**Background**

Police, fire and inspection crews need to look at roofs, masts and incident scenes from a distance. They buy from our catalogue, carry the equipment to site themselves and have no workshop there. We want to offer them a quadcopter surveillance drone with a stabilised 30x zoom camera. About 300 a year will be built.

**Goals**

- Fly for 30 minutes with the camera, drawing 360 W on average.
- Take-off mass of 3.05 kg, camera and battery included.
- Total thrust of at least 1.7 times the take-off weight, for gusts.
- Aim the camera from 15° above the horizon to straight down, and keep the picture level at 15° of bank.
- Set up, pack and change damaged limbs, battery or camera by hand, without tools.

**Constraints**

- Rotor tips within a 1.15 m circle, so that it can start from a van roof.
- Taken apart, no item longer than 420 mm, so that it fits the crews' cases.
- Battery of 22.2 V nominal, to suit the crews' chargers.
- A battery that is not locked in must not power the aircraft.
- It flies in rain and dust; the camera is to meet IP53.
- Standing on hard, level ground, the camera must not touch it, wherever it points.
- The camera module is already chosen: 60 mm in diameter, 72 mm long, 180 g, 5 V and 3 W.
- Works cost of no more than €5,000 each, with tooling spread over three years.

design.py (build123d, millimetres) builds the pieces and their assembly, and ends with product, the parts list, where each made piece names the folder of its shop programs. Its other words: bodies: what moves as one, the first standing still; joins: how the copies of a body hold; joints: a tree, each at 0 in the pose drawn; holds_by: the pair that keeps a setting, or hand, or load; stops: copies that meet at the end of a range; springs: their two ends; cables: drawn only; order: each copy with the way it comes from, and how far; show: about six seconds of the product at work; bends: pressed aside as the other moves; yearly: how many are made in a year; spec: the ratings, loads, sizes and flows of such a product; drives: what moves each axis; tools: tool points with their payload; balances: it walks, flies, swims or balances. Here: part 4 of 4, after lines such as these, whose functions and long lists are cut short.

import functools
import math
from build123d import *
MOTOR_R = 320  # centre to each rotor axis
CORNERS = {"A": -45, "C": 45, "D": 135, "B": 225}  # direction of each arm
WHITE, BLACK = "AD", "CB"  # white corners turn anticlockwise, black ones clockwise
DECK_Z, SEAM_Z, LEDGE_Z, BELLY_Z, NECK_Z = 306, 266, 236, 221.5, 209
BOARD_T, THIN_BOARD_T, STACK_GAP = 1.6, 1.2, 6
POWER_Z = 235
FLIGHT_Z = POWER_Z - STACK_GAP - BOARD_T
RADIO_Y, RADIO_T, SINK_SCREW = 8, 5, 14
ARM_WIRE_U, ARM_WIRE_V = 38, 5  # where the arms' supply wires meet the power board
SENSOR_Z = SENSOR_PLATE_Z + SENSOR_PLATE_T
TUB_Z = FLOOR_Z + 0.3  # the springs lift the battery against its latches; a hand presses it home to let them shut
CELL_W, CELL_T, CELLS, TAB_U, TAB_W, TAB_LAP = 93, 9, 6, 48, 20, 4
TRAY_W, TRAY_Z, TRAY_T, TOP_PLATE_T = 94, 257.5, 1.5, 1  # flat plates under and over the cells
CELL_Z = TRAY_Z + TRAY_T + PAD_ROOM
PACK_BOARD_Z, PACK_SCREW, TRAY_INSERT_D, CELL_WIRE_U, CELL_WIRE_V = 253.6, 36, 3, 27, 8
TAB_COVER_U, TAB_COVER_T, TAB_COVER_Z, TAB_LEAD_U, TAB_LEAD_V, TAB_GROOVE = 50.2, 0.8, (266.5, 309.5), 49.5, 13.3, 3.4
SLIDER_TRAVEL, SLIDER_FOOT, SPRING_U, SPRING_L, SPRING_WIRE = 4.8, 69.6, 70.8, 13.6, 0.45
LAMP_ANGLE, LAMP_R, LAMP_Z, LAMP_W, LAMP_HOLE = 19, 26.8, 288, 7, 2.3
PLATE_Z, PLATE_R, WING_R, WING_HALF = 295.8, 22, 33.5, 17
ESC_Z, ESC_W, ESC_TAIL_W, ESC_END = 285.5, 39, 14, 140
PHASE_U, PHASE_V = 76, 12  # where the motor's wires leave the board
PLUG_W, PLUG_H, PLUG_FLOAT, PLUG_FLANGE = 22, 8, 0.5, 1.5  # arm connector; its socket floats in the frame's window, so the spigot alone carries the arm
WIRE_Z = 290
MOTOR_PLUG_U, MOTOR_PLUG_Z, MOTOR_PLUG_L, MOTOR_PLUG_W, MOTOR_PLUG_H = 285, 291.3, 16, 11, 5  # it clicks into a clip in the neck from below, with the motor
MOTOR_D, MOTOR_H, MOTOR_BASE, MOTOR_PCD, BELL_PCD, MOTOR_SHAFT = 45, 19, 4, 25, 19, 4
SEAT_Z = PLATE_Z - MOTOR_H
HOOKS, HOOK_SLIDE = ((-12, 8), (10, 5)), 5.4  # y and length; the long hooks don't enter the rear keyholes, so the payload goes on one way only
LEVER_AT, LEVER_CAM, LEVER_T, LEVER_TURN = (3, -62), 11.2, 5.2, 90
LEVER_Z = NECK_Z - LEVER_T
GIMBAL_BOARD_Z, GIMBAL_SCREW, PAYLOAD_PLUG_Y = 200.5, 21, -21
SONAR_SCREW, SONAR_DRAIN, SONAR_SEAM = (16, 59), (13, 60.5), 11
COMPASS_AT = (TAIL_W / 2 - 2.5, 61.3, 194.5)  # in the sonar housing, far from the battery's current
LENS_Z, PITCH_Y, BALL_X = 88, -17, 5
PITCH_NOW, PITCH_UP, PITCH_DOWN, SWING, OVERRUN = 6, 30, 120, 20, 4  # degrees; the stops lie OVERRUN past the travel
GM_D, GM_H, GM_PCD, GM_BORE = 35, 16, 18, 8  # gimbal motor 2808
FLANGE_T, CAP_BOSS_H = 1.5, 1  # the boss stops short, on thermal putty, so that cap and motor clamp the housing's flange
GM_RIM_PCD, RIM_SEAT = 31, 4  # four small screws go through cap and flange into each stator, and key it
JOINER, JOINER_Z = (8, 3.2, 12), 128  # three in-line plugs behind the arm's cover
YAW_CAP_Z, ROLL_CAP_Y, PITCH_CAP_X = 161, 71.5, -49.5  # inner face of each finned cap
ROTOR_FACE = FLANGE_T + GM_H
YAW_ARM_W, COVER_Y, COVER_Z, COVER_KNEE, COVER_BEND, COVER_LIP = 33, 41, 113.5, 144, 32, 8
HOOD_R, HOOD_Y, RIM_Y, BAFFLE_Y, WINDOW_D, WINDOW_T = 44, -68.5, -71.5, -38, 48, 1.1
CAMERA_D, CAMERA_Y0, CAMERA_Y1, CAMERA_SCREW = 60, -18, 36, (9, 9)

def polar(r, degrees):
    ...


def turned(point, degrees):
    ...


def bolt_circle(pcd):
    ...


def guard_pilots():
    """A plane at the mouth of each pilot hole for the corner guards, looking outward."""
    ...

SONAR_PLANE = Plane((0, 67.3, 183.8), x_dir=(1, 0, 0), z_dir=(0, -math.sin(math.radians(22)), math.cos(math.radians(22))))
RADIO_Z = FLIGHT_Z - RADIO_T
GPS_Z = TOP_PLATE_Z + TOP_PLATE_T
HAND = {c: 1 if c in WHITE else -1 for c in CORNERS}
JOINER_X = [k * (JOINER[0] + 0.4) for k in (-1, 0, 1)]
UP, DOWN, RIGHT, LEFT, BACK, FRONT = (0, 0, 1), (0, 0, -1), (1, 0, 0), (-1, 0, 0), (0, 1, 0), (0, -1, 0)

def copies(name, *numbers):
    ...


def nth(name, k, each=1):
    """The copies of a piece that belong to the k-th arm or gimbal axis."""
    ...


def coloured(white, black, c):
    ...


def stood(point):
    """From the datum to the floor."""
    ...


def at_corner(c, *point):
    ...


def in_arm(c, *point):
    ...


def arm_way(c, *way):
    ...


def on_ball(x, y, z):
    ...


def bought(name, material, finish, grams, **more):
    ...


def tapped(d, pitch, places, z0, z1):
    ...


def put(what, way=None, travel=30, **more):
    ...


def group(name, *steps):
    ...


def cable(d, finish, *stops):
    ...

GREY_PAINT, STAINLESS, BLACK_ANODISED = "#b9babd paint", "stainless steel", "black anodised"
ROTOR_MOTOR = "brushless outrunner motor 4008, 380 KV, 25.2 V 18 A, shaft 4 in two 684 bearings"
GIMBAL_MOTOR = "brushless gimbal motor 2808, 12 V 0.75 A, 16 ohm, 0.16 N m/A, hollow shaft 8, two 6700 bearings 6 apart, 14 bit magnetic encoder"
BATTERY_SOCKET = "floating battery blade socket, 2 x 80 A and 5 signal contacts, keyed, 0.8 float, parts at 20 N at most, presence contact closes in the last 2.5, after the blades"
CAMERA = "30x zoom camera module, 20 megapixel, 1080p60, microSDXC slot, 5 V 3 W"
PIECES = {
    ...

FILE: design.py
    "Rotor base": bought(ROTOR_MOTOR, "aluminium 7075", BLACK_ANODISED, 9, threads=tapped(3, 0.5, bolt_circle(MOTOR_PCD), 0, MOTOR_BASE)),
    "Rotor windings": bought(ROTOR_MOTOR, "copper on silicon steel", "copper", 41),
    "Rotor bearing": bought(ROTOR_MOTOR, "steel", "steel", 1),
    "Rotor bell": bought(ROTOR_MOTOR, "aluminium, steel and magnets", "aluminium", 33, threads=tapped(2.5, 0.45, bolt_circle(BELL_PCD), MOTOR_H, MOTOR_H - 3)),
    "Gimbal base": bought(GIMBAL_MOTOR, "aluminium", BLACK_ANODISED, 7, threads=tapped(2.5, 0.45, bolt_circle(GM_PCD), 0, 3.5) + tapped(2, 0.4, bolt_circle(GM_RIM_PCD), 0, 3.5)),
    "Gimbal windings": bought(GIMBAL_MOTOR, "copper on silicon steel", "copper", 14),
    "Gimbal encoder": bought(GIMBAL_MOTOR, "glass-epoxy", "green", 0.5),
    "Gimbal bearing": bought(GIMBAL_MOTOR, "steel", "steel", 1.8),
    "Gimbal bell": bought(GIMBAL_MOTOR, "aluminium, steel and magnets", BLACK_ANODISED, 16, threads=tapped(2.5, 0.45, bolt_circle(GM_PCD), GM_H, GM_H - 3.2)),
    "Camera module": bought(CAMERA, "plastic, glass and metal", "#141416 plastic", 178, threads=[
        {"male": False, "d": 2.5, "pitch": 0.45, "from": [CAMERA_SCREW[0], CAMERA_Y1, s * CAMERA_SCREW[1]], "to": [CAMERA_SCREW[0], CAMERA_Y1 - 6, s * CAMERA_SCREW[1]]} for s in (1, -1)]),
    "Camera lens": bought(CAMERA, "glass", "#101828 plastic", 2),
    "Camera band": bought("self-adhesive silicone tape 5 x 1, 190 long, 70 Shore A", "silicone", "black rubber", 1.1),
    "Memory card": bought("microSDXC card 11 x 15 x 1", "epoxy", "black plastic", 0.3),
    "Window": bought("coated glass window 48 x 1.1", "glass", "clear", 5),
    "Cell": bought("lithium polymer pouch cell 9 x 93 x 93, 3.7 V 9 Ah, 8 C, with thermistor", "lithium polymer in laminate foil", "#c8c8cc plastic", 150),
    "Positioning module": bought("satellite receiver with 25 mm patch antenna, 3.3 V 0.2 W", "ceramic", "#c9b08a plastic", 14),
    "Compass": bought("three-axis compass module 8 x 8, 3.3 V 0.01 W", "glass-epoxy", "green", 0.4),
    "Radio": bought("2.4 GHz data radio module 40 x 30, 5 V 4 W", "aluminium and glass-epoxy", "aluminium", 14, threads=tapped(2.5, 0.45, [(-SINK_SCREW, 0), (SINK_SCREW, 0)], -RADIO_T, -0.5)),
    "Thermal pad": bought("silicone thermal pad 40 x 30 x 0.5", "silicone", "light blue rubber", 0.8),
    "Fin pad": bought("self-adhesive soft thermal pad 24 x 11 x 1", "silicone", "light blue rubber", 0.6),
    "Antenna": bought("self-adhesive flexible antenna 2.4 GHz, 20 x 14", "polyimide", "#b86a1e plastic", 0.5),
    "Sonar": bought("sealed ultrasonic range sensor, 10 mm face, 5 V 0.1 W", "aluminium", BLACK_ANODISED, 3),
    "Socket tape": bought("self-adhesive closed-cell foam tape 38 x 0.5", "foam", "black foam", 0.1),
    "Vent": bought("self-adhesive breather membrane 10", "polyester fleece", "white plastic", 0.1),
    "Lamp": bought("navigation LED 7 x 7, 3 V 35 mA", "epoxy", "#f2efe6 plastic", 0.2),
    "Arm plug": bought("blade plug, 2 x 20 A and 4 signal contacts, keyed", "PBT and gold-plated copper", "black plastic", 3),
    "Arm socket": bought("floating snap-in blade socket, 2 x 20 A and 4 signal contacts, keyed", "PBT and gold-plated copper", "black plastic", 3),
    **{f"{half} key": bought(f"coding key for the blade {half.lower()}", "PA6", "red plastic", 0.02) for half in ("Plug", "Socket")},
    "Motor plug": bought("sealed three-pole plug and socket, mated, 20 A, keyed", "PA6 and gold-plated brass", "yellow plastic", 2),
    "Battery plug": bought("flanged battery blade plug, 2 x 80 A and 5 signal contacts, keyed", "PBT and gold-plated copper", "black plastic", 7),
    "Battery socket": bought(BATTERY_SOCKET, "PBT and gold-plated copper", "black plastic", 4),
    "Socket head": bought(BATTERY_SOCKET, "PBT and gold-plated copper", "black plastic", 6),
    "Lead joiner": bought("in-line plug and socket, mated, 6 ways at 1 mm, 1 A, keyed, self-adhesive", "PA6 and tin-plated bronze", "white plastic", 0.4),
    "Camera joiner": bought("in-line plug and socket, mated, 6 ways at 0.8 mm, 1 A, keyed, self-adhesive", "PA6 and tin-plated bronze", "black plastic", 0.4),
    "Payload socket": bought("wiping leaf-spring connector, 8 ways, 3 A, 1.6 stroke", "PBT and gold-plated brass", "black plastic", 2),
    "Payload plug": bought("contact-pad connector, 8 ways, 3 A", "PBT and gold-plated brass", "black plastic", 2),
    "Stack spacer": bought("round spacer M3 x 6, bore 3.2, outside 6, nylon", "PA6", "white plastic", 0.2),
    **{f"{name} sleeve": bought("compression limiter M3 x 2.5, bore 3.2, outside 4.5, stainless", "stainless steel", STAINLESS, 0.15) for name in ("Motor", "Tray")},
    "Propeller washer": bought("large washer ISO 7093 M3, 3.2 x 9 x 0.8, stainless", "stainless steel", STAINLESS, 0.35),
    "Propeller ring": {"bought": "ORING 5x1.5"},
    "Gel pad": bought("self-adhesive silicone gel damping pad 4 x 4 x 4, 0.12 N/mm", "silicone", "light blue rubber", 0.07),
    "Buffer": bought("self-adhesive silicone buffer 12 x 8 x 6, 70 Shore A", "silicone", "black rubber", 0.7),
    "Camera spacer": bought("round spacer M2.5 x 3, bore 2.7, outside 5, nylon", "PA6", "white plastic", 0.05),
    "Cable bush": bought("slit nylon cable bush 7.8 x 4.8 x 10", "PA6", "white plastic", 0.1),
    "Safety pin": bought("headed anti-drop pin 2.5 x 22.5, nylon", "PA6", "black plastic", 0.2),
    "Safety clip": bought("push-on retaining washer 2.5 x 9, spring steel", "spring steel", "blackened steel", 0.2),
    "Lever bush": bought("round spacer M3 x 7.5, bore 3.2, outside 4.5, brass", "brass", "brass", 0.5),
    "Friction washer": bought("silicone washer 4.5 x 8 x 3", "silicone", "black rubber", 0.12),
    "Lever washer": {"bought": "ISO7089 M3", "finish": STAINLESS},
    "Idler inner ring": {"bought": "BEARING 6800"},
    "Idler outer ring": {"bought": "BEARING 6800"},
    "Insert": {"bought": "INSERT M3x5"},
    "Tray insert": {"bought": "INSERT M2x3"},
    "Leg pin": bought("light slotted spring pin ISO 13337 2.5 x 30, stainless", "stainless steel", STAINLESS, 0.4),
    **{f"{name} screw": {"bought": size, "finish": STAINLESS} for size, names in {
        "TAPPING 2.2x4.5": ("Idler",), "TAPPING 2.2x6.5": ("Guard", "Sonar", "Latch", "Gimbal board", "Yoke"), "TAPPING 2.2x9.5": ("Battery", "Ball"), "TAPPING 2.9x13": ("Shell", "Deck"),
        "ISO7380 M3x8": ("Motor", "Propeller"), "ISO7380 M3x12": ("Lever",), "ISO7380 M3x16": ("Stack",), "ISO4762 M2x4": ("Pack",), "ISO4762 M2x6": ("Rim",), "ISO4762 M2.5x5": ("Hub",), "ISO4762 M2.5x6": ("Cap", "Sink"),
        "ISO7380 M2.5x6": ("Bell",), "ISO7380 M2.5x10": ("Camera",)}.items() for name in names},
}


def gimbal_stator(k):
    return [*nth("Gimbal base", k), *nth("Gimbal windings", k), *nth("Gimbal encoder", k), *nth("Gimbal bearing", k, 2)]


def cap_screws(k):
    return [*nth("Cap screw", k, 4), *nth("Rim screw", k, 4)]


def gimbal_cap(k):
    return [*nth("Finned cap", k), *cap_screws(k)]


def gimbal_rotor(k):
    return [*nth("Gimbal bell", k), *nth("Bell screw", k, 4)]


JOINERS = [*nth("Lead joiner", 0, 2), "Camera joiner-1"]
BODIES = {
    "airframe": ["Centre frame-1"],
    **{f"rotor {c}": [*nth("Rotor bell", k), *nth("Propeller hub", k), *nth("Hub screw", k, 4), coloured("Propeller CCW", "Propeller CW", c),
                     *nth("Propeller ring", k), *nth("Propeller washer", k), *nth("Propeller screw", k)] for k, c in enumerate(CORNERS)},
    "yaw": ["Yaw arm-1", "Yaw lid-1", "Arm cover-1", *JOINERS, *gimbal_stator(0), *gimbal_cap(0), *gimbal_stator(1), *gimbal_cap(1)],
    "roll": ["Yoke-1", "Motor arm-1", *copies("Yoke screw", 1, 2), "Idler pin-1", *copies("Idler screw", 1, 2), "Cable bush-1", "Idler inner ring-1", "Side cap-1", *gimbal_rotor(1), *gimbal_stator(2), *gimbal_cap(2)],
    "camera": ["Ball left-1", "Ball right-1", *nth("Ball screw", 0, 4), "Port plug-1", "Hood-1", "Hood rim-1", "Window-1", "Baffle-1", "Cradle-1", "Camera module-1", "Camera lens-1",
               *copies("Camera band", 1, 2), "Memory card-1", "Camera board-1", *copies("Camera spacer", 1, 2), *copies("Camera screw", 1, 2), "Idler outer ring-1", *gimbal_rotor(2)],
    **{f"latch {c}": nth("Battery latch", k) for k, c in enumerate(WHITE)},
    "lever": ["Payload lever-1"],
}

# Every machine screw goes in with medium threadlocker, which is not listed as a join
JOINS = [
    *[[name, "Lower shell-1", "glue"] for name in (*nth("Side fin", 0, 4), *nth("Keyhole cover", 0, 2), "Payload socket-1", "Vent-1")],
    *[[name, "Centre frame-1", "glue"] for name in (*nth("Leg cushion", 0, 8), *nth("Corner seal", 0, 4), *nth("Socket tape", 0, 4), *nth("Antenna", 0, 2), "Vent-2")],
    *[[name, "Centre frame-1", "press"] for name in nth("Insert", 0, 4)], ["Insert-5", "Lower shell-1", "press"],  # knurled and set hot
    *[[name, "Cell tray-1", "press"] for name in nth("Tray insert", 0, 4)],
    *[[name, "Centre frame-1", "glue"] for name in nth("Eject spring", 0, 4)],  # at the end coil
    ["Sonar-1", "Sonar housing-1", "glue"], ["Compass-1", "Sonar housing-1", "glue"], *[[name, "Heat sink-1", "glue"] for name in nth("Fin pad", 0, 4)],
    ["Radio-1", "Flight board-1", "solder"], ["Battery socket-1", "Power board-1", "solder"], ["Battery plug-1", "Pack board-1", "solder"], ["Payload plug-1", "Gimbal board-1", "solder"],
    *[[f"Cell-{n}", f"Cell-{n + 1}", "weld"] for n in range(1, CELLS)],  # tab to tab
    *[[pad, other, "glue"] for pad, others in (("Cell pad-1", ("Cell tray-1", "Cell-1")), ("Cell pad-2", ("Cell plate-1", f"Cell-{CELLS}"))) for other in others],
    ["Battery gasket-1", "Battery tub-1", "glue"], ["Positioning module-1", "Cell plate-1", "glue"], *[[name, "Cell tray-1", "glue"] for name in nth("Tab cover", 0, 2)],
    ["Socket gasket-1", "Battery socket-1", "glue"], ["Buffer-1", "Payload mount-1", "glue"], *[[name, "Arm cover-1", "glue"] for name in JOINERS],
    *[[name, other, "glue"] for name in nth("Gel pad", 0, 4) for other in ("Sensor tray-1", "Sensor plate-1")], ["Sensor board-1", "Sensor plate-1", "glue"],
    *[[name, "Sensor tray-1", "glue"] for name in nth("Tray sleeve", 0, 2)],
    *[join for k, c in enumerate(CORNERS) for n, head in [(k + 1, coloured("White leg head", "Black leg head", c))] for join in (
        [f"Arm left-{n}", f"Arm right-{n}", "glue"], [f"Arm plug-{n}", f"Speed board-{n}", "solder"], [f"Arm gasket-{n}", f"Arm left-{n}", "glue"],
        [f"Arm socket-{n}", "Centre frame-1", "snap"], [f"Socket key-{n}", f"Arm socket-{n}", "press"], [f"Plug key-{n}", f"Arm plug-{n}", "press"],
        [f"Motor plug-{n}", f"Plug clip-{n}", "snap"], *[[name, f"Arm {half}-{n}", "glue"] for name, half in zip(nth("Motor sleeve", k, 4), ("left", "left", "right", "right"))],
        [f"Lamp-{2 * n - 1}", f"Arm left-{n}", "glue"], [f"Lamp-{2 * n}", f"Arm right-{n}", "glue"],
        [coloured("White arm latch", "Black arm latch", c), "Centre frame-1", "snap"],  # a sprung latch that lets go at 10 N on its button
        [head, "Centre frame-1", "snap"], [f"Leg pin-{n}", head, "press"], [f"Leg pin-{n}", f"Leg-{n}", "press"])],
    *[[name, plate, "snap"] for name in nth("Damper", 0, 4) for plate in ("Payload mount-1", "Yaw carrier-1")],  # the gimbal sways a little on them
    *[[f"Safety clip-{n}", f"Safety pin-{n}", "press"] for n in range(1, 5)],
    ["Cable bush-1", "Idler pin-1", "glue"], ["Idler outer ring-1", "Ball right-1", "press"], ["Port plug-1", "Ball right-1", "press"],
    *[[name, "Camera module-1", "glue"] for name in nth("Camera band", 0, 2)],
    ["Side cap-1", "Yoke-1", "glue"], ["Arm cover-1", "Yaw arm-1", "glue"], ["Yaw lid-1", "Yaw arm-1", "glue"],  # by an adhesive film that peels off
    ["Hood rim-1", "Hood-1", "glue"], ["Window-1", "Baffle-1", "glue"], ["Baffle-1", "Hood-1", "glue"],
]


def arm_steps(k, c):
    n, out, across, up, down = k + 1, at_corner(c, 1, 0, 0), arm_way(c, 0, -1, 0), arm_way(c, *UP), arm_way(c, *DOWN)
    return [
        group(f"speed controller {c}", put(f"Speed board-{n}"), put(f"Arm plug-{n}", down), put(f"Plug key-{n}", at_corner(c, -1, 0, 0), 10)),
        group(f"arm {c}", put(f"Arm left-{n}"), put(f"@speed controller {c}", across, 45), put(coloured("White arm latch", "Black arm latch", c), across),
              put(f"Cooling plate-{n}", across, 70), put(f"Plug clip-{n}", across), put(f"Arm right-{n}", across, 45), put(f"Arm gasket-{n}", at_corner(c, -1, 0, 0)), put(nth("Motor sleeve", k, 4), up, 10),
              *[put(lamp, arm_way(c, *polar(1, s * LAMP_ANGLE), 0), 10) for lamp, s in zip(nth("Lamp", k, 2), (1, -1))],
              put(f"Motor plug-{n}", down), put([f"Rotor base-{n}", f"Rotor windings-{n}", *nth("Rotor bearing", k, 2), f"Rotor bell-{n}"], down), put(nth("Motor screw", k, 4), up),
              put(f"Propeller hub-{n}", down), put(nth("Hub screw", k, 4), down), put(coloured("Propeller CCW", "Propeller CW", c), down),
              put(f"Propeller ring-{n}", down, 10), put(f"Propeller washer-{n}", down, 10), put(f"Propeller screw-{n}", down)),
        group(f"leg {c}", put(coloured("White leg head", "Black leg head", c)), put(f"Leg-{n}", out), put(f"Leg pin-{n}", at_corner(c, 0, -1, 0), 35)),
        put(f"@leg {c}", out, 45), put(f"@arm {c}", out, 45)]


LENS_WAY = (0, *turned((-1, 0), -PITCH_NOW))
BEHIND = tuple(-v for v in LENS_WAY)
ORDER = [
    put("Centre frame-1"), put(nth("Insert", 0, 4), DOWN, 10), put("Antenna-1", BACK, 10), put("Antenna-2", FRONT, 10),
    put(nth("Eject spring", 0, 4), UP, 70), put("Vent-2", DOWN, 15),
    *[group(f"socket {c}", put(f"Arm socket-{k + 1}"), put(f"Socket key-{k + 1}", at_corner(c, 1, 0, 0), 10)) for k, c in enumerate(CORNERS)],
    *[step for k, c in enumerate(CORNERS) for step in (put(f"@socket {c}", at_corner(c, 1, 0, 0), 40), put(nth("Leg cushion", k, 2), at_corner(c, 1, 0, 0)),
                                                      put(f"Socket tape-{k + 1}", DOWN, 10), put(f"Corner seal-{k + 1}", at_corner(c, 1, 0, 0), 10))],
    group("power", put("Power board-1"), put(["Battery socket-1", "Socket head-1"], UP), put("Socket gasket-1", UP)),
    group("sensors", put("Sensor tray-1"), put(nth("Tray sleeve", 0, 2), UP, 10), put(nth("Gel pad", 0, 4), UP, 20), put("Sensor plate-1", UP, 20), put("Sensor board-1", UP, 20)),
    group("flight", put("Flight board-1"), put("Radio-1", DOWN), put("Thermal pad-1", DOWN)),
    group("sink", put("Heat sink-1"), put(nth("Fin pad", 0, 4), DOWN, 20)),
    put("@power", DOWN), put(nth("Stack spacer", 0, 4), DOWN), put("@flight", DOWN), put("@sensors", DOWN), put(nth("Stack screw", 0, 4), DOWN), put("@sink", DOWN), put(nth("Sink screw", 0, 2), DOWN),
    *[group(f"latch {c}", put(f"Latch base-{k + 1}"), put(f"Latch spring-{k + 1}", at_corner(c, -1, 0, 0), 20), put(f"Battery latch-{k + 1}", at_corner(c, -1, 0, 0))) for k, c in enumerate(WHITE)],
    group("top", put("Upper shell-1"), *[put(f"@latch {c}", UP) for c in WHITE], put(nth("Latch screw", 0, 4), DOWN, 50)),
    group("sonar", put("Sonar housing-1"), put("Sonar-1", -SONAR_PLANE.z_dir, 15), put("Compass-1", path=[[-8, 0, 0], [0, 0, 25]])),
    group("belly", put("Lower shell-1"), put("Insert-5", DOWN, 10), put(["Payload socket-1", "Vent-1", *nth("Keyhole cover", 0, 2)], UP, 80), put("@sonar", DOWN), put(nth("Sonar screw", 0, 2), UP, 80),
          *[put(f"Side fin-{k + 1}", (*polar(1, 90 * k), 0), 40) for k in range(4)], put(nth("Corner guard", 0, 4), DOWN),
          *[put(f"Guard screw-{k + 1}", mouth.z_dir, 10) for k, mouth in enumerate(guard_pilots())]),
    put("@top", UP, 50), put(nth("Deck screw", 0, 2), DOWN, 70), put("@belly", DOWN, 75), put(nth("Shell screw", 0, 4), DOWN, 85),
    *[step for k, c in enumerate(CORNERS) for step in arm_steps(k, c)],
    group("pack board", put("Pack board-1"), put("Battery plug-1", DOWN)),
    group("cells", put("Cell-1"), *[put(name, UP) for name in nth("Cell", 0, CELLS)[1:]]),
    group("core", put("Cell tray-1"), put(nth("Tray insert", 0, 4), DOWN, 10), put("@pack board", DOWN), put(nth("Pack screw", 0, 4), DOWN), put("Cell pad-1", UP), put("@cells", UP), put("Cell pad-2", UP), put("Cell plate-1", UP),
          put("Positioning module-1", UP), *[put(f"Tab cover-{k + 1}", at_corner(c, 1, 0, 0), 15) for k, c in enumerate(WHITE)]),  # all its leads are soldered and plugged here, in the open
    group("battery", put("Battery tub-1"), put("@core", UP, 75), put("Battery cap-1", UP), put(nth("Battery screw", 0, 4), DOWN, 75), put("Battery gasket-1", DOWN, 75)),
    put("@battery", UP, 90, aside={f"Battery latch-{k + 1}": at_corner(c, SLIDER_TRAVEL, 0, 0) for k, c in enumerate(WHITE)}),
    group("camera", put(["Camera module-1", "Camera lens-1"]), put("Camera band-1", LENS_WAY), put("Camera band-2", BEHIND)),
    group("right half", put("Ball right-1"), put(["Idler inner ring-1", "Idler outer ring-1"], RIGHT, 10)),
    group("front glass", put("Baffle-1"), put("Window-1", BEHIND, 10)),
    group("hood", put("Hood-1"), put("@front glass", LENS_WAY, 40), put("Hood rim-1", LENS_WAY, 10)),
    group("ball", put("Ball left-1"), put([*gimbal_stator(2), "Gimbal bell-3"], LEFT), put("Cradle-1", RIGHT, 60), put(nth("Bell screw", 2, 4), RIGHT, 65), put("@camera", RIGHT, 70),
          put(nth("Camera spacer", 0, 2), RIGHT), put("Camera board-1", RIGHT, 45), put(nth("Camera screw", 0, 2), BEHIND), put("@hood", path=[[7, 0, 0], [30 * v for v in LENS_WAY]]),
          put("@right half", RIGHT, 50), put(nth("Ball screw", 0, 4), LEFT, 60), put("Memory card-1", RIGHT, 35), put("Port plug-1", RIGHT, 25),
          put("Motor arm-1", LEFT), put("Finned cap-3", LEFT), put(cap_screws(2), LEFT)),
    group("yaw arm", put("Yaw arm-1"), put([*gimbal_stator(0), "Gimbal bell-1"], UP), put("Finned cap-1", DOWN, 15), put(cap_screws(0), DOWN), put("Yaw lid-1", UP, 10),
          put("Yaw carrier-1", UP), put(nth("Bell screw", 0, 4), UP), put("Damper plate-1", UP), put(nth("Damper", 0, 4), UP)),
    group("arm cover", put("Arm cover-1"), put(JOINERS, BACK, 10)),
    group("gimbal board", put("Gimbal board-1"), put("Payload plug-1", UP)),
    group("mount", put("Payload mount-1"), put("@gimbal board", UP), put(nth("Gimbal board screw", 0, 4), UP), put("Buffer-1", UP, 10)),
    group("payload", put("Yoke-1"), put([*gimbal_stator(1), "Gimbal bell-2"], BACK), put(nth("Bell screw", 1, 4), FRONT), put("@ball", FRONT, 100), put("Idler pin-1", RIGHT), put("Cable bush-1", RIGHT),
          put(nth("Idler screw", 0, 2), RIGHT), put("Side cap-1", RIGHT, 10), put(nth("Yoke screw", 0, 2), LEFT), put("@yaw arm", BACK, 140), put("Finned cap-2", BACK), put(cap_screws(1), BACK),
          put("@arm cover", path=[[0, -JOINER[1] - 0.4, 0], [60, 0, 0]]), put("@mount", UP),
          put(nth("Safety pin", 0, 4), UP, 40), put(nth("Safety clip", 0, 4), DOWN, 10)),
    put("@payload", path=[[0, -HOOK_SLIDE, 0], [0, 0, -20]]),
    put("Payload lever-1", path=[[0, 0, -3], [0, -30, 0]]), put("Lever bush-1", DOWN, 10), put("Friction washer-1", DOWN, 10), put("Lever washer-1", DOWN, 10), put("Lever screw-1", DOWN, 15),
]

# Supply rails
#   22.2 V, 16 A in hover and 60 A at most: six cells > 12 AWG > pack board (80 A fuse, monitor, controller, cut-off transistors) > battery plug > power board
#     the pack sleeps on 0.03 mA; seated, its presence contact wakes its controller, which starts the monitor and closes the cut-off; that contact closes last, so a pack that is not latched down is off
#     cell taps: a lead from each tab cover > pack board, whose six bleed stages balance the cells at 60 mA
#   22.2 V, 15 A to each rotor: power board (20 A fuse an arm) > 16 AWG > arm socket and plug > speed board > three of 18 AWG > motor plug > motor; two lamps on its 5 V
#     a speed board measures its current and heat, and limits the supply to 15 A and the windings to 17.5 A
#   12 V 3 A: converter on the power board > payload socket and plug > gimbal board, whose three drivers feed the yaw, roll and pitch motors
#   5 V 3 A: converter on the power board > flight board (3.3 V logic, sensor board, compass through 47 ohm, radio, sonar); the camera has its own 5 V from the gimbal board
#   3.3 V 0.1 A: converter on the pack board, behind fuse and cut-off > satellite receiver
# Signals
#   arming, throttle and speed: flight board <> signal lead <> speed board; a speed board stops its motor when the signal is lost or the aircraft is disarmed
#   encoders: in the lead of each gimbal motor, to the gimbal board; camera and its inertial sensor: camera harness, to the gimbal board
#   satellite receiver, and the pack's controller through optocouplers: two serial links by the battery plug to the flight board
#   sensor board, compass and sonar: a lead and a bus each, to the flight board
# Plugs: leads with unlike pins have unlike plugs, so that none fits a wrong socket
#   in the body, at 1 mm: arms 4 ways, sensor board 5, payload supply 6, payload signals 7, power board to flight board 8; at 0.8 mm: compass 4, sonar 5
#   in the gimbal, at its board and at the joiners: motors 6 ways at 1 mm, camera 6 ways at 0.8 mm
# The belly's four leads lie in loops on its floor, long enough to plug them in while it hangs 75 mm low
# The gimbal's leads are threaded with their plugs on: four through the yaw shaft and two through the roll shaft, each before its motor is seated and capped.
#   The upper and the lower set meet in three joiners behind the arm's cover, which goes on last
# The phase wires have 30 mm of slack in the arm, so a motor is unplugged outside its pod
# Red and black power wires and the rotors' phase wires have one core; every other lead has all the cores that its socket uses but is drawn as one line
WIRE_U, PACK_U, LANE, PACK_LEAD_Z = 57.6, 50, 1.9, TUB_Z + 3

BOARD_TOP, FLIGHT_TOP = POWER_Z + BOARD_T, FLIGHT_Z + BOARD_T


def by_corner(c, d, finish, *stops):
    return cable(d, finish, *[("airframe", at_corner(c, *point), at_corner(c, *way)) for point, way in stops])


def along_arm(c, d, finish, *stops):
    return cable(d, finish, *[("airframe", in_arm(c, *point), arm_way(c, *way)) for point, way in stops])


def fixed(d, finish, *stops):
    return cable(d, finish, *[("airframe", point, way) for point, way in stops])


def arm_cables(c):
    socket_z = ESC_Z - PLUG_H
    on_pod = lambda r, a, z: (MOTOR_R + polar(r, a)[0], polar(r, a)[1], z)
    return [
        *[by_corner(c, 2.4, finish, ((WIRE_U, v, socket_z), DOWN), ((WIRE_U, v, BOARD_TOP + 11), DOWN), ((WIRE_U - 8.5, v, BOARD_TOP + 2.5), LEFT), ((ARM_WIRE_U, v, BOARD_TOP + 1), (-0.95, 0, -0.3)))
          for v, finish in ((-ARM_WIRE_V, "red rubber"), (ARM_WIRE_V, "black rubber"))],
        by_corner(c, 2, "white rubber", ((WIRE_U, 0, socket_z), DOWN), ((WIRE_U, 0, 242), DOWN), ((WIRE_U - 11, 0, FLIGHT_TOP + 2), LEFT), ((35, 0, FLIGHT_TOP + 2), LEFT)),
        *[along_arm(c, 1.6, "black rubber", ((PHASE_U, PHASE_V * s, ESC_Z + 2), (0.85, 0, 0.5)), ((88, 9 * s, WIRE_Z - 0.7), (0.9, -0.4 * s, 0)), ((108, 2 * s, WIRE_Z - 0.7), RIGHT),
                    ((160, 2 * s, WIRE_Z), RIGHT), ((255, 2 * s, WIRE_Z), RIGHT), ((MOTOR_PLUG_U - MOTOR_PLUG_L / 2, 3.5 * s, MOTOR_PLUG_Z), RIGHT)) for s in (-1, 0, 1)],
        *[along_arm(c, 1.6, "black rubber", ((MOTOR_PLUG_U + MOTOR_PLUG_L / 2, 3.5 * s, MOTOR_PLUG_Z), (1, 0, 0.1)), (on_pod(16.5, 180 - 7 * s, PLATE_Z - 2.5), RIGHT)) for s in (-1, 0, 1)],
        *[along_arm(c, 0.8, "white rubber", ((ESC_END - 2, 4.5 * s, ESC_Z + 1.7), (0.8, 0, 0.6)), ((155, 4.5 * s, WIRE_Z), RIGHT), ((245, 4.5 * s, WIRE_Z), RIGHT), ((274, 7 * s, WIRE_Z - 3.6), RIGHT), ((291, 9.5 * s, WIRE_Z - 3.4), (1, 0.2 * s, 0.2)),
                    ((297, 11.5 * s, PLATE_Z - 3.5), (0.6, 0.1 * s, 0.6)),
                    (on_pod(19, 140 * s, PLATE_Z - 2), (*polar(1, 50 * s), 0)), (on_pod(19, 90 * s, PLATE_Z - 2), RIGHT), (on_pod(19, 45 * s, PLATE_Z - 2.5), (*polar(1, -45 * s), 0)),
                    (on_pod(24, LAMP_ANGLE * s, LAMP_Z + LAMP_HOLE + 0.4), (*polar(1, LAMP_ANGLE * s), -0.1)), (on_pod(LAMP_R, LAMP_ANGLE * s, LAMP_Z + LAMP_HOLE), (*polar(1, LAMP_ANGLE * s), 0))) for s in (1, -1)]]


def down_the_groove(v):
    """Through a tab cover's groove, and round on to the tub's floor."""
    return [((TAB_LEAD_U, v, TAB_COVER_Z[1]), DOWN), ((TAB_LEAD_U, v, TRAY_Z + 1), DOWN), ((TAB_LEAD_U - 9.5, v, PACK_LEAD_Z), LEFT)]


def off_the_tabs(z):
    """A side's cell taps go up behind the cover from height z, over its edge and down the groove."""
    u, v, top = TAB_U + 1, TAB_LEAD_V, TAB_COVER_Z[1]
    return [((u, v - 9, z), UP), ((u, v - 9, top), UP), ((TAB_LEAD_U, v - 4.5, top + 4.5), BACK), *down_the_groove(v)]


def on_floor(*stops):
    """Stops of a service loop: a place, and its heading in degrees."""
    return [((x, y, z), (*polar(1, a), 0)) for x, y, z, a in stops]


def from_corner(c, *stops):
    return [(at_corner(c, *point), at_corner(c, *way)) for point, way in stops]


def down_to_yaw(x):
    return [("airframe", point, way) for point, way in (
        ((x, 12, GIMBAL_BOARD_Z + 4), FRONT), ((x, 6, GIMBAL_BOARD_Z + 4), FRONT), ((x, 0, GIMBAL_BOARD_Z - 2), DOWN), ((x, 0, YAW_CAP_Z + ROTOR_FACE), DOWN))]


def down_to_joiner(k):
    x, wide, slot_z = k * LANE, JOINER_X[k + 1], YAW_CAP_Z + FLANGE_T + 1.3
    return [*down_to_yaw(x), *[("yaw", point, way) for point, way in (
        ((x, 0, slot_z + 5), DOWN), ((x, 5, slot_z), BACK), ((x, 18, slot_z), BACK), ((x, 29, slot_z), BACK), (((x + wide) / 2, 39.2, 154), (0.25 * k, 0.15, -0.95)),
        ((wide, COVER_Y + JOINER[1] / 2, JOINER_Z + JOINER[2]), DOWN))]]


def down_to_roll(k):
    x, wide, slot_y = k * LANE, JOINER_X[k + 1], ROLL_CAP_Y - FLANGE_T - 1.3
    return [("yaw", point, way) for point, way in (
        ((wide, COVER_Y + JOINER[1] / 2, JOINER_Z), DOWN), ((0.8 * wide, 51, 119.5), (-0.3 * k, 0.95, -0.1)), ((x, 62, 117), (-0.1 * k, 0.9, -0.4)), ((x, slot_y, LENS_Z + 19), DOWN), ((x, slot_y, LENS_Z + 5), DOWN))]


def into_yoke(k):
    x = k * LANE
    return [*down_to_roll(k), ("yaw", (x, ROLL_CAP_Y - FLANGE_T - 6.3, LENS_Z), FRONT), ("roll", (x, ROLL_CAP_Y - ROTOR_FACE, LENS_Z), FRONT)]


def in_yoke(*stops):
    return [("roll", (x, y, LENS_Z), (*polar(1, a), 0)) for x, y, a in stops]


CABLES = [
    *[wire for c in CORNERS for wire in arm_cables(c)],
    by_corner("A", 3, "red rubber", ((TAB_U + 1.9, 11 - TAB_LEAD_V, TAB_COVER_Z[1] + 11), FRONT), *down_the_groove(-TAB_LEAD_V), ((CELL_WIRE_U, -CELL_WIRE_V, PACK_BOARD_Z - 1.5), (-0.75, 0.55, 0.35))),
    by_corner("A", 3, "black rubber", ((TAB_U + 1.5, CELL_WIRE_V, CELL_Z + 2), DOWN), *down_the_groove(CELL_WIRE_V)[1:], ((CELL_WIRE_U, CELL_WIRE_V, PACK_BOARD_Z - 1.5), (-0.9, 0, 0.4))),
    by_corner("D", 1.2, "white rubber", *off_the_tabs(306), ((35, 5, PACK_LEAD_Z + 1.5), (-0.3, -0.9, 0.25)), ((CELL_WIRE_U + 2, 1.5, PACK_BOARD_Z - 1.2), LEFT)),
    fixed(1.2, "white rubber", *from_corner("A", *off_the_tabs(300)), *on_floor((24, 8, PACK_LEAD_Z - 0.8, 115), (0, 31, PACK_LEAD_Z - 0.8, 170)),
          *from_corner("D", ((37, -7, PACK_BOARD_Z - 3), (0.1, 1, 0.2)), ((CELL_WIRE_U + 2, -1.5, PACK_BOARD_Z - 1.2), LEFT))),
    by_corner("C", 1.6, "grey rubber", ((12.5, 0, GPS_Z + 2), RIGHT), ((41, 0, GPS_Z + 0.9), (1, 0, -0.1)), ((PACK_U, 0, 314), DOWN), ((PACK_U, 0, 261), DOWN), ((41, 0, PACK_BOARD_Z - 1.4), LEFT), ((CELL_WIRE_U, 0, PACK_BOARD_Z - 0.8), LEFT)),
    by_corner("D", 1.6, "grey rubber", ((41, -18, BOARD_TOP + 2.5), RIGHT), ((48, -18, BOARD_TOP + 2.5), RIGHT), ((54, -18, BOARD_TOP - 3.5), DOWN), ((48, -18, BOARD_TOP - 9.5), LEFT), ((35, -18, FLIGHT_TOP + 2), LEFT)),
    by_corner("A", 1, "grey rubber", ((35, 18, FLIGHT_TOP + 2), RIGHT), ((46, 20, FLIGHT_TOP + 2), RIGHT), ((53, 15, FLIGHT_Z), (0, -0.9, -0.4)), ((44, 6, SENSOR_Z + 2.7), (-0.7, -0.7, 0))),
    fixed(2, "grey rubber", *from_corner("B", ((41, 17.5, BOARD_TOP + 2), RIGHT), ((51, 13, 230), (0, -0.3, -0.95))),
          *on_floor((-33, -30, 217.5, 100), (-35, 5, 216, 90), (-22, 18, 216, 0), (-9, 5, 216, -90), (-6, PAYLOAD_PLUG_Y + 3, NECK_Z + 6, -90))),
    fixed(1.6, "grey rubber", *from_corner("A", ((35, -17.5, FLIGHT_TOP + 2), RIGHT), ((47, -18, 223), DOWN)),
          *on_floor((11, -48, 213.5, 185), (-12, -44, 213, 160), (-28, -22, 213, 90), (-27, -4, 213, 80), (-11, 6, 213, 0), (5, -6, 215, -80), (6, PAYLOAD_PLUG_Y + 3, NECK_Z + 5.8, -90))),
    fixed(1.6, "grey rubber", (tuple(SONAR_PLANE.from_local_coords((0, 0, 8))), tuple(SONAR_PLANE.z_dir)), ((-1.2, SONAR_SCREW[1] + 1, NECK_Z + 3), UP),
          *on_floor((-4, 53.5, 218, -120), (-15, 36, 214, -100), (-3, 23, 213, 0), (14, 30, 213, 45)), ((22, 49, 222), (0, 0.2, 1)), ((11, 39.3, FLIGHT_TOP + 1.2), (-0.7, -0.7, 0))),
    fixed(1.2, "white rubber", ((COMPASS_AT[0] - 2, *COMPASS_AT[1:]), LEFT), ((1.5, SONAR_SCREW[1] + 0.5, NECK_Z), UP), ((1.5, SONAR_SCREW[1] + 0.5, NECK_Z + 4), UP),
          *on_floor((3, 54, 218, -80), (7, 16, 216, -90), (20, 0, 216, 0), (33, 12, 216, 85)), ((45, 21, 224), (0.2, 0, 1)), ((37.2, 12.4, FLIGHT_TOP + 1.2), (-0.7, -0.7, 0))),
    *[fixed(1.1, "black rubber", ((-17, RADIO_Y + 15 * s, RADIO_Z + 2), (0, s, 0)), ((-22, 50 * s, 226), (0, s, 0.15)), ((-22, 65 * s, 234), (0.15, 0.75 * s, 0.65)), ((-4, 79.3 * s, 248), UP), ((-4, 79 * s, 255), UP))
      for s in (1, -1)],
    cable(1.6, "black rubber", ("airframe", (-9, 0, GIMBAL_BOARD_Z + 4), (0.9, -0.4, 0)), ("airframe", (0, -LANE, GIMBAL_BOARD_Z - 2), DOWN), ("airframe", (0, -LANE, YAW_CAP_Z + ROTOR_FACE), DOWN), ("yaw", (0, -LANE - 0.5, YAW_CAP_Z + 4), DOWN)),
    *[cable(1.6, finish, *down_to_joiner(k)) for k, finish in ((-1, "black rubber"), (0, "black rubber"), (1, "grey rubber"))],
    cable(1.6, "black rubber", *down_to_roll(0)),
    cable(1.6, "black rubber", *into_yoke(-1), *in_yoke((-7.5, 48.6, 180), (-24, 44, 208), (-37, 34.5, 225), (-41, 24, 258), (-44.5, 12, 255), (-46.7, 0, 270), (-46.7, -8, 270))),
    cable(1.6, "grey rubber", *into_yoke(1), *in_yoke((7.5, 48.6, 0), (34, 42, -27), (52, 28, -55), (56, 10, -90), (57.1, PITCH_Y + 4.4, -90), (52.1, PITCH_Y - 0.6, 180)),
          *[("camera", on_ball(x, y, 0), (math.cos(math.radians(a)), *turned((math.sin(math.radians(a)), 0), -PITCH_NOW))) for x, y, a in ((39.5, 0, 180), (34, 5.5, 90), (33.5, 34, 90), (24, 43.5, 180), (17, 43.5, 180))]),
    cable(1, "grey rubber", *[("camera", on_ball(*point), (way[0], *turned(way[1:], -PITCH_NOW))) for point, way in (((-16, 43.2, 0), LEFT), ((-22, 43, 7), UP), ((-20, CAMERA_Y1, 17), FRONT))]),
]

SPIN = {f"rotor {c}": HAND[c] for c in CORNERS}
product = {
    "name": "Surveillance quadcopter with 30x zoom gimbal camera",
    "yearly": 300,
    "balances": True,
    "pieces": PIECES,
    "bodies": BODIES,
    "joins": JOINS,
    "joints": [
        *[{"name": f"rotor {c}", "type": "hinge", "on": "airframe", "moves": f"rotor {c}", "at": stood(in_arm(c, MOTOR_R, 0, SEAT_Z)), "axis": arm_way(c, *UP)} for c in CORNERS],
        {"name": "yaw", "type": "hinge", "on": "airframe", "moves": "yaw", "at": stood([0, 0, YAW_CAP_Z + GM_H / 2]), "axis": UP, "range": [-SWING, SWING]},
        {"name": "roll", "type": "hinge", "on": "yaw", "moves": "roll", "at": stood([0, ROLL_CAP_Y - GM_H / 2, LENS_Z]), "axis": BACK, "range": [-SWING, SWING]},
        {"name": "pitch", "type": "hinge", "on": "roll", "moves": "camera", "at": stood([BALL_X, PITCH_Y, LENS_Z]), "axis": LEFT, "range": [-PITCH_DOWN - PITCH_NOW, PITCH_UP - PITCH_NOW]},
        *[{"name": f"latch {c}", "type": "slide", "on": "airframe", "moves": f"latch {c}", "at": stood(at_corner(c, SPRING_U, 0, DECK_Z + 2)), "axis": turned((1, 0, 0), CORNERS[c]), "range": [0, SLIDER_TRAVEL]} for c in WHITE],
        {"name": "lever", "type": "hinge", "on": "airframe", "moves": "lever", "at": stood([*LEVER_AT, LEVER_Z]), "axis": UP, "range": [0, LEVER_TURN], "holds_by": ["Friction washer-1", "Payload lever-1"]},
    ],
    "stops": [
        *[{"joint": f"latch {c}", "at": at, "between": [f"Battery latch-{k + 1}", other]} for k, c in enumerate(WHITE) for at, other in ((0, "Upper shell-1"), (SLIDER_TRAVEL, f"Latch base-{k + 1}"))],
        *[{"joint": "lever", "at": at, "between": ["Payload lever-1", "Lower shell-1"]} for at in (0, LEVER_TURN)],
    ],
    "springs": [{"copy": f"Latch spring-{k + 1}", "from": [f"latch {c}", stood(at_corner(c, SPRING_U, 0, DECK_Z + 2.3))], "to": ["airframe", stood(at_corner(c, SPRING_U + SPRING_L, 0, DECK_Z + 2.3))]}
                for k, c in enumerate(WHITE)],
    "bends": [["Buffer-1", "Payload lever-1"]],
    "drives": [  # a rotor hovers at 4100 rpm with 0.17 N m, and lifts 16 N at 6000 rpm with 0.36 N m
        *[{"joint": f"rotor {c}", "by": [f"Rotor windings-{k + 1}", f"Rotor bell-{k + 1}"], "rated": 0.25, "peak": 0.44, "speed": 36000} for k, c in enumerate(CORNERS)],
        *[{"joint": name, "by": [f"Gimbal windings-{k + 1}", f"Gimbal bell-{k + 1}"], "rated": 0.08, "peak": 0.12, "speed": 120} for k, name in enumerate(("yaw", "roll", "pitch"))],
    ],
    "tools": [{"on": "Window-1", "at": stood(on_ball(0, BAFFLE_Y, 0)), "payload_kg": 0}],
    "cables": CABLES,
    "order": ORDER,
    "show": [
        {"move": {**{name: way * 720 * (k + 1) for name, way in SPIN.items()}, **aim}, "seconds": 1.5, "steady": True}
        for k, aim in enumerate(({"yaw": SWING, "pitch": -35}, {"yaw": -SWING, "roll": 15, "pitch": -95}, {"yaw": 0, "roll": -15, "pitch": 10}, {"roll": 0, "pitch": 0}))],
    "spec": {"grams": 3050, "volts": 22.2, "watts": 360, "ip": 53, "run_hours": 0.5},  # IP53 is the camera's rating; battery well, belly, sonar housing and latch pockets are not sealed but drain
}
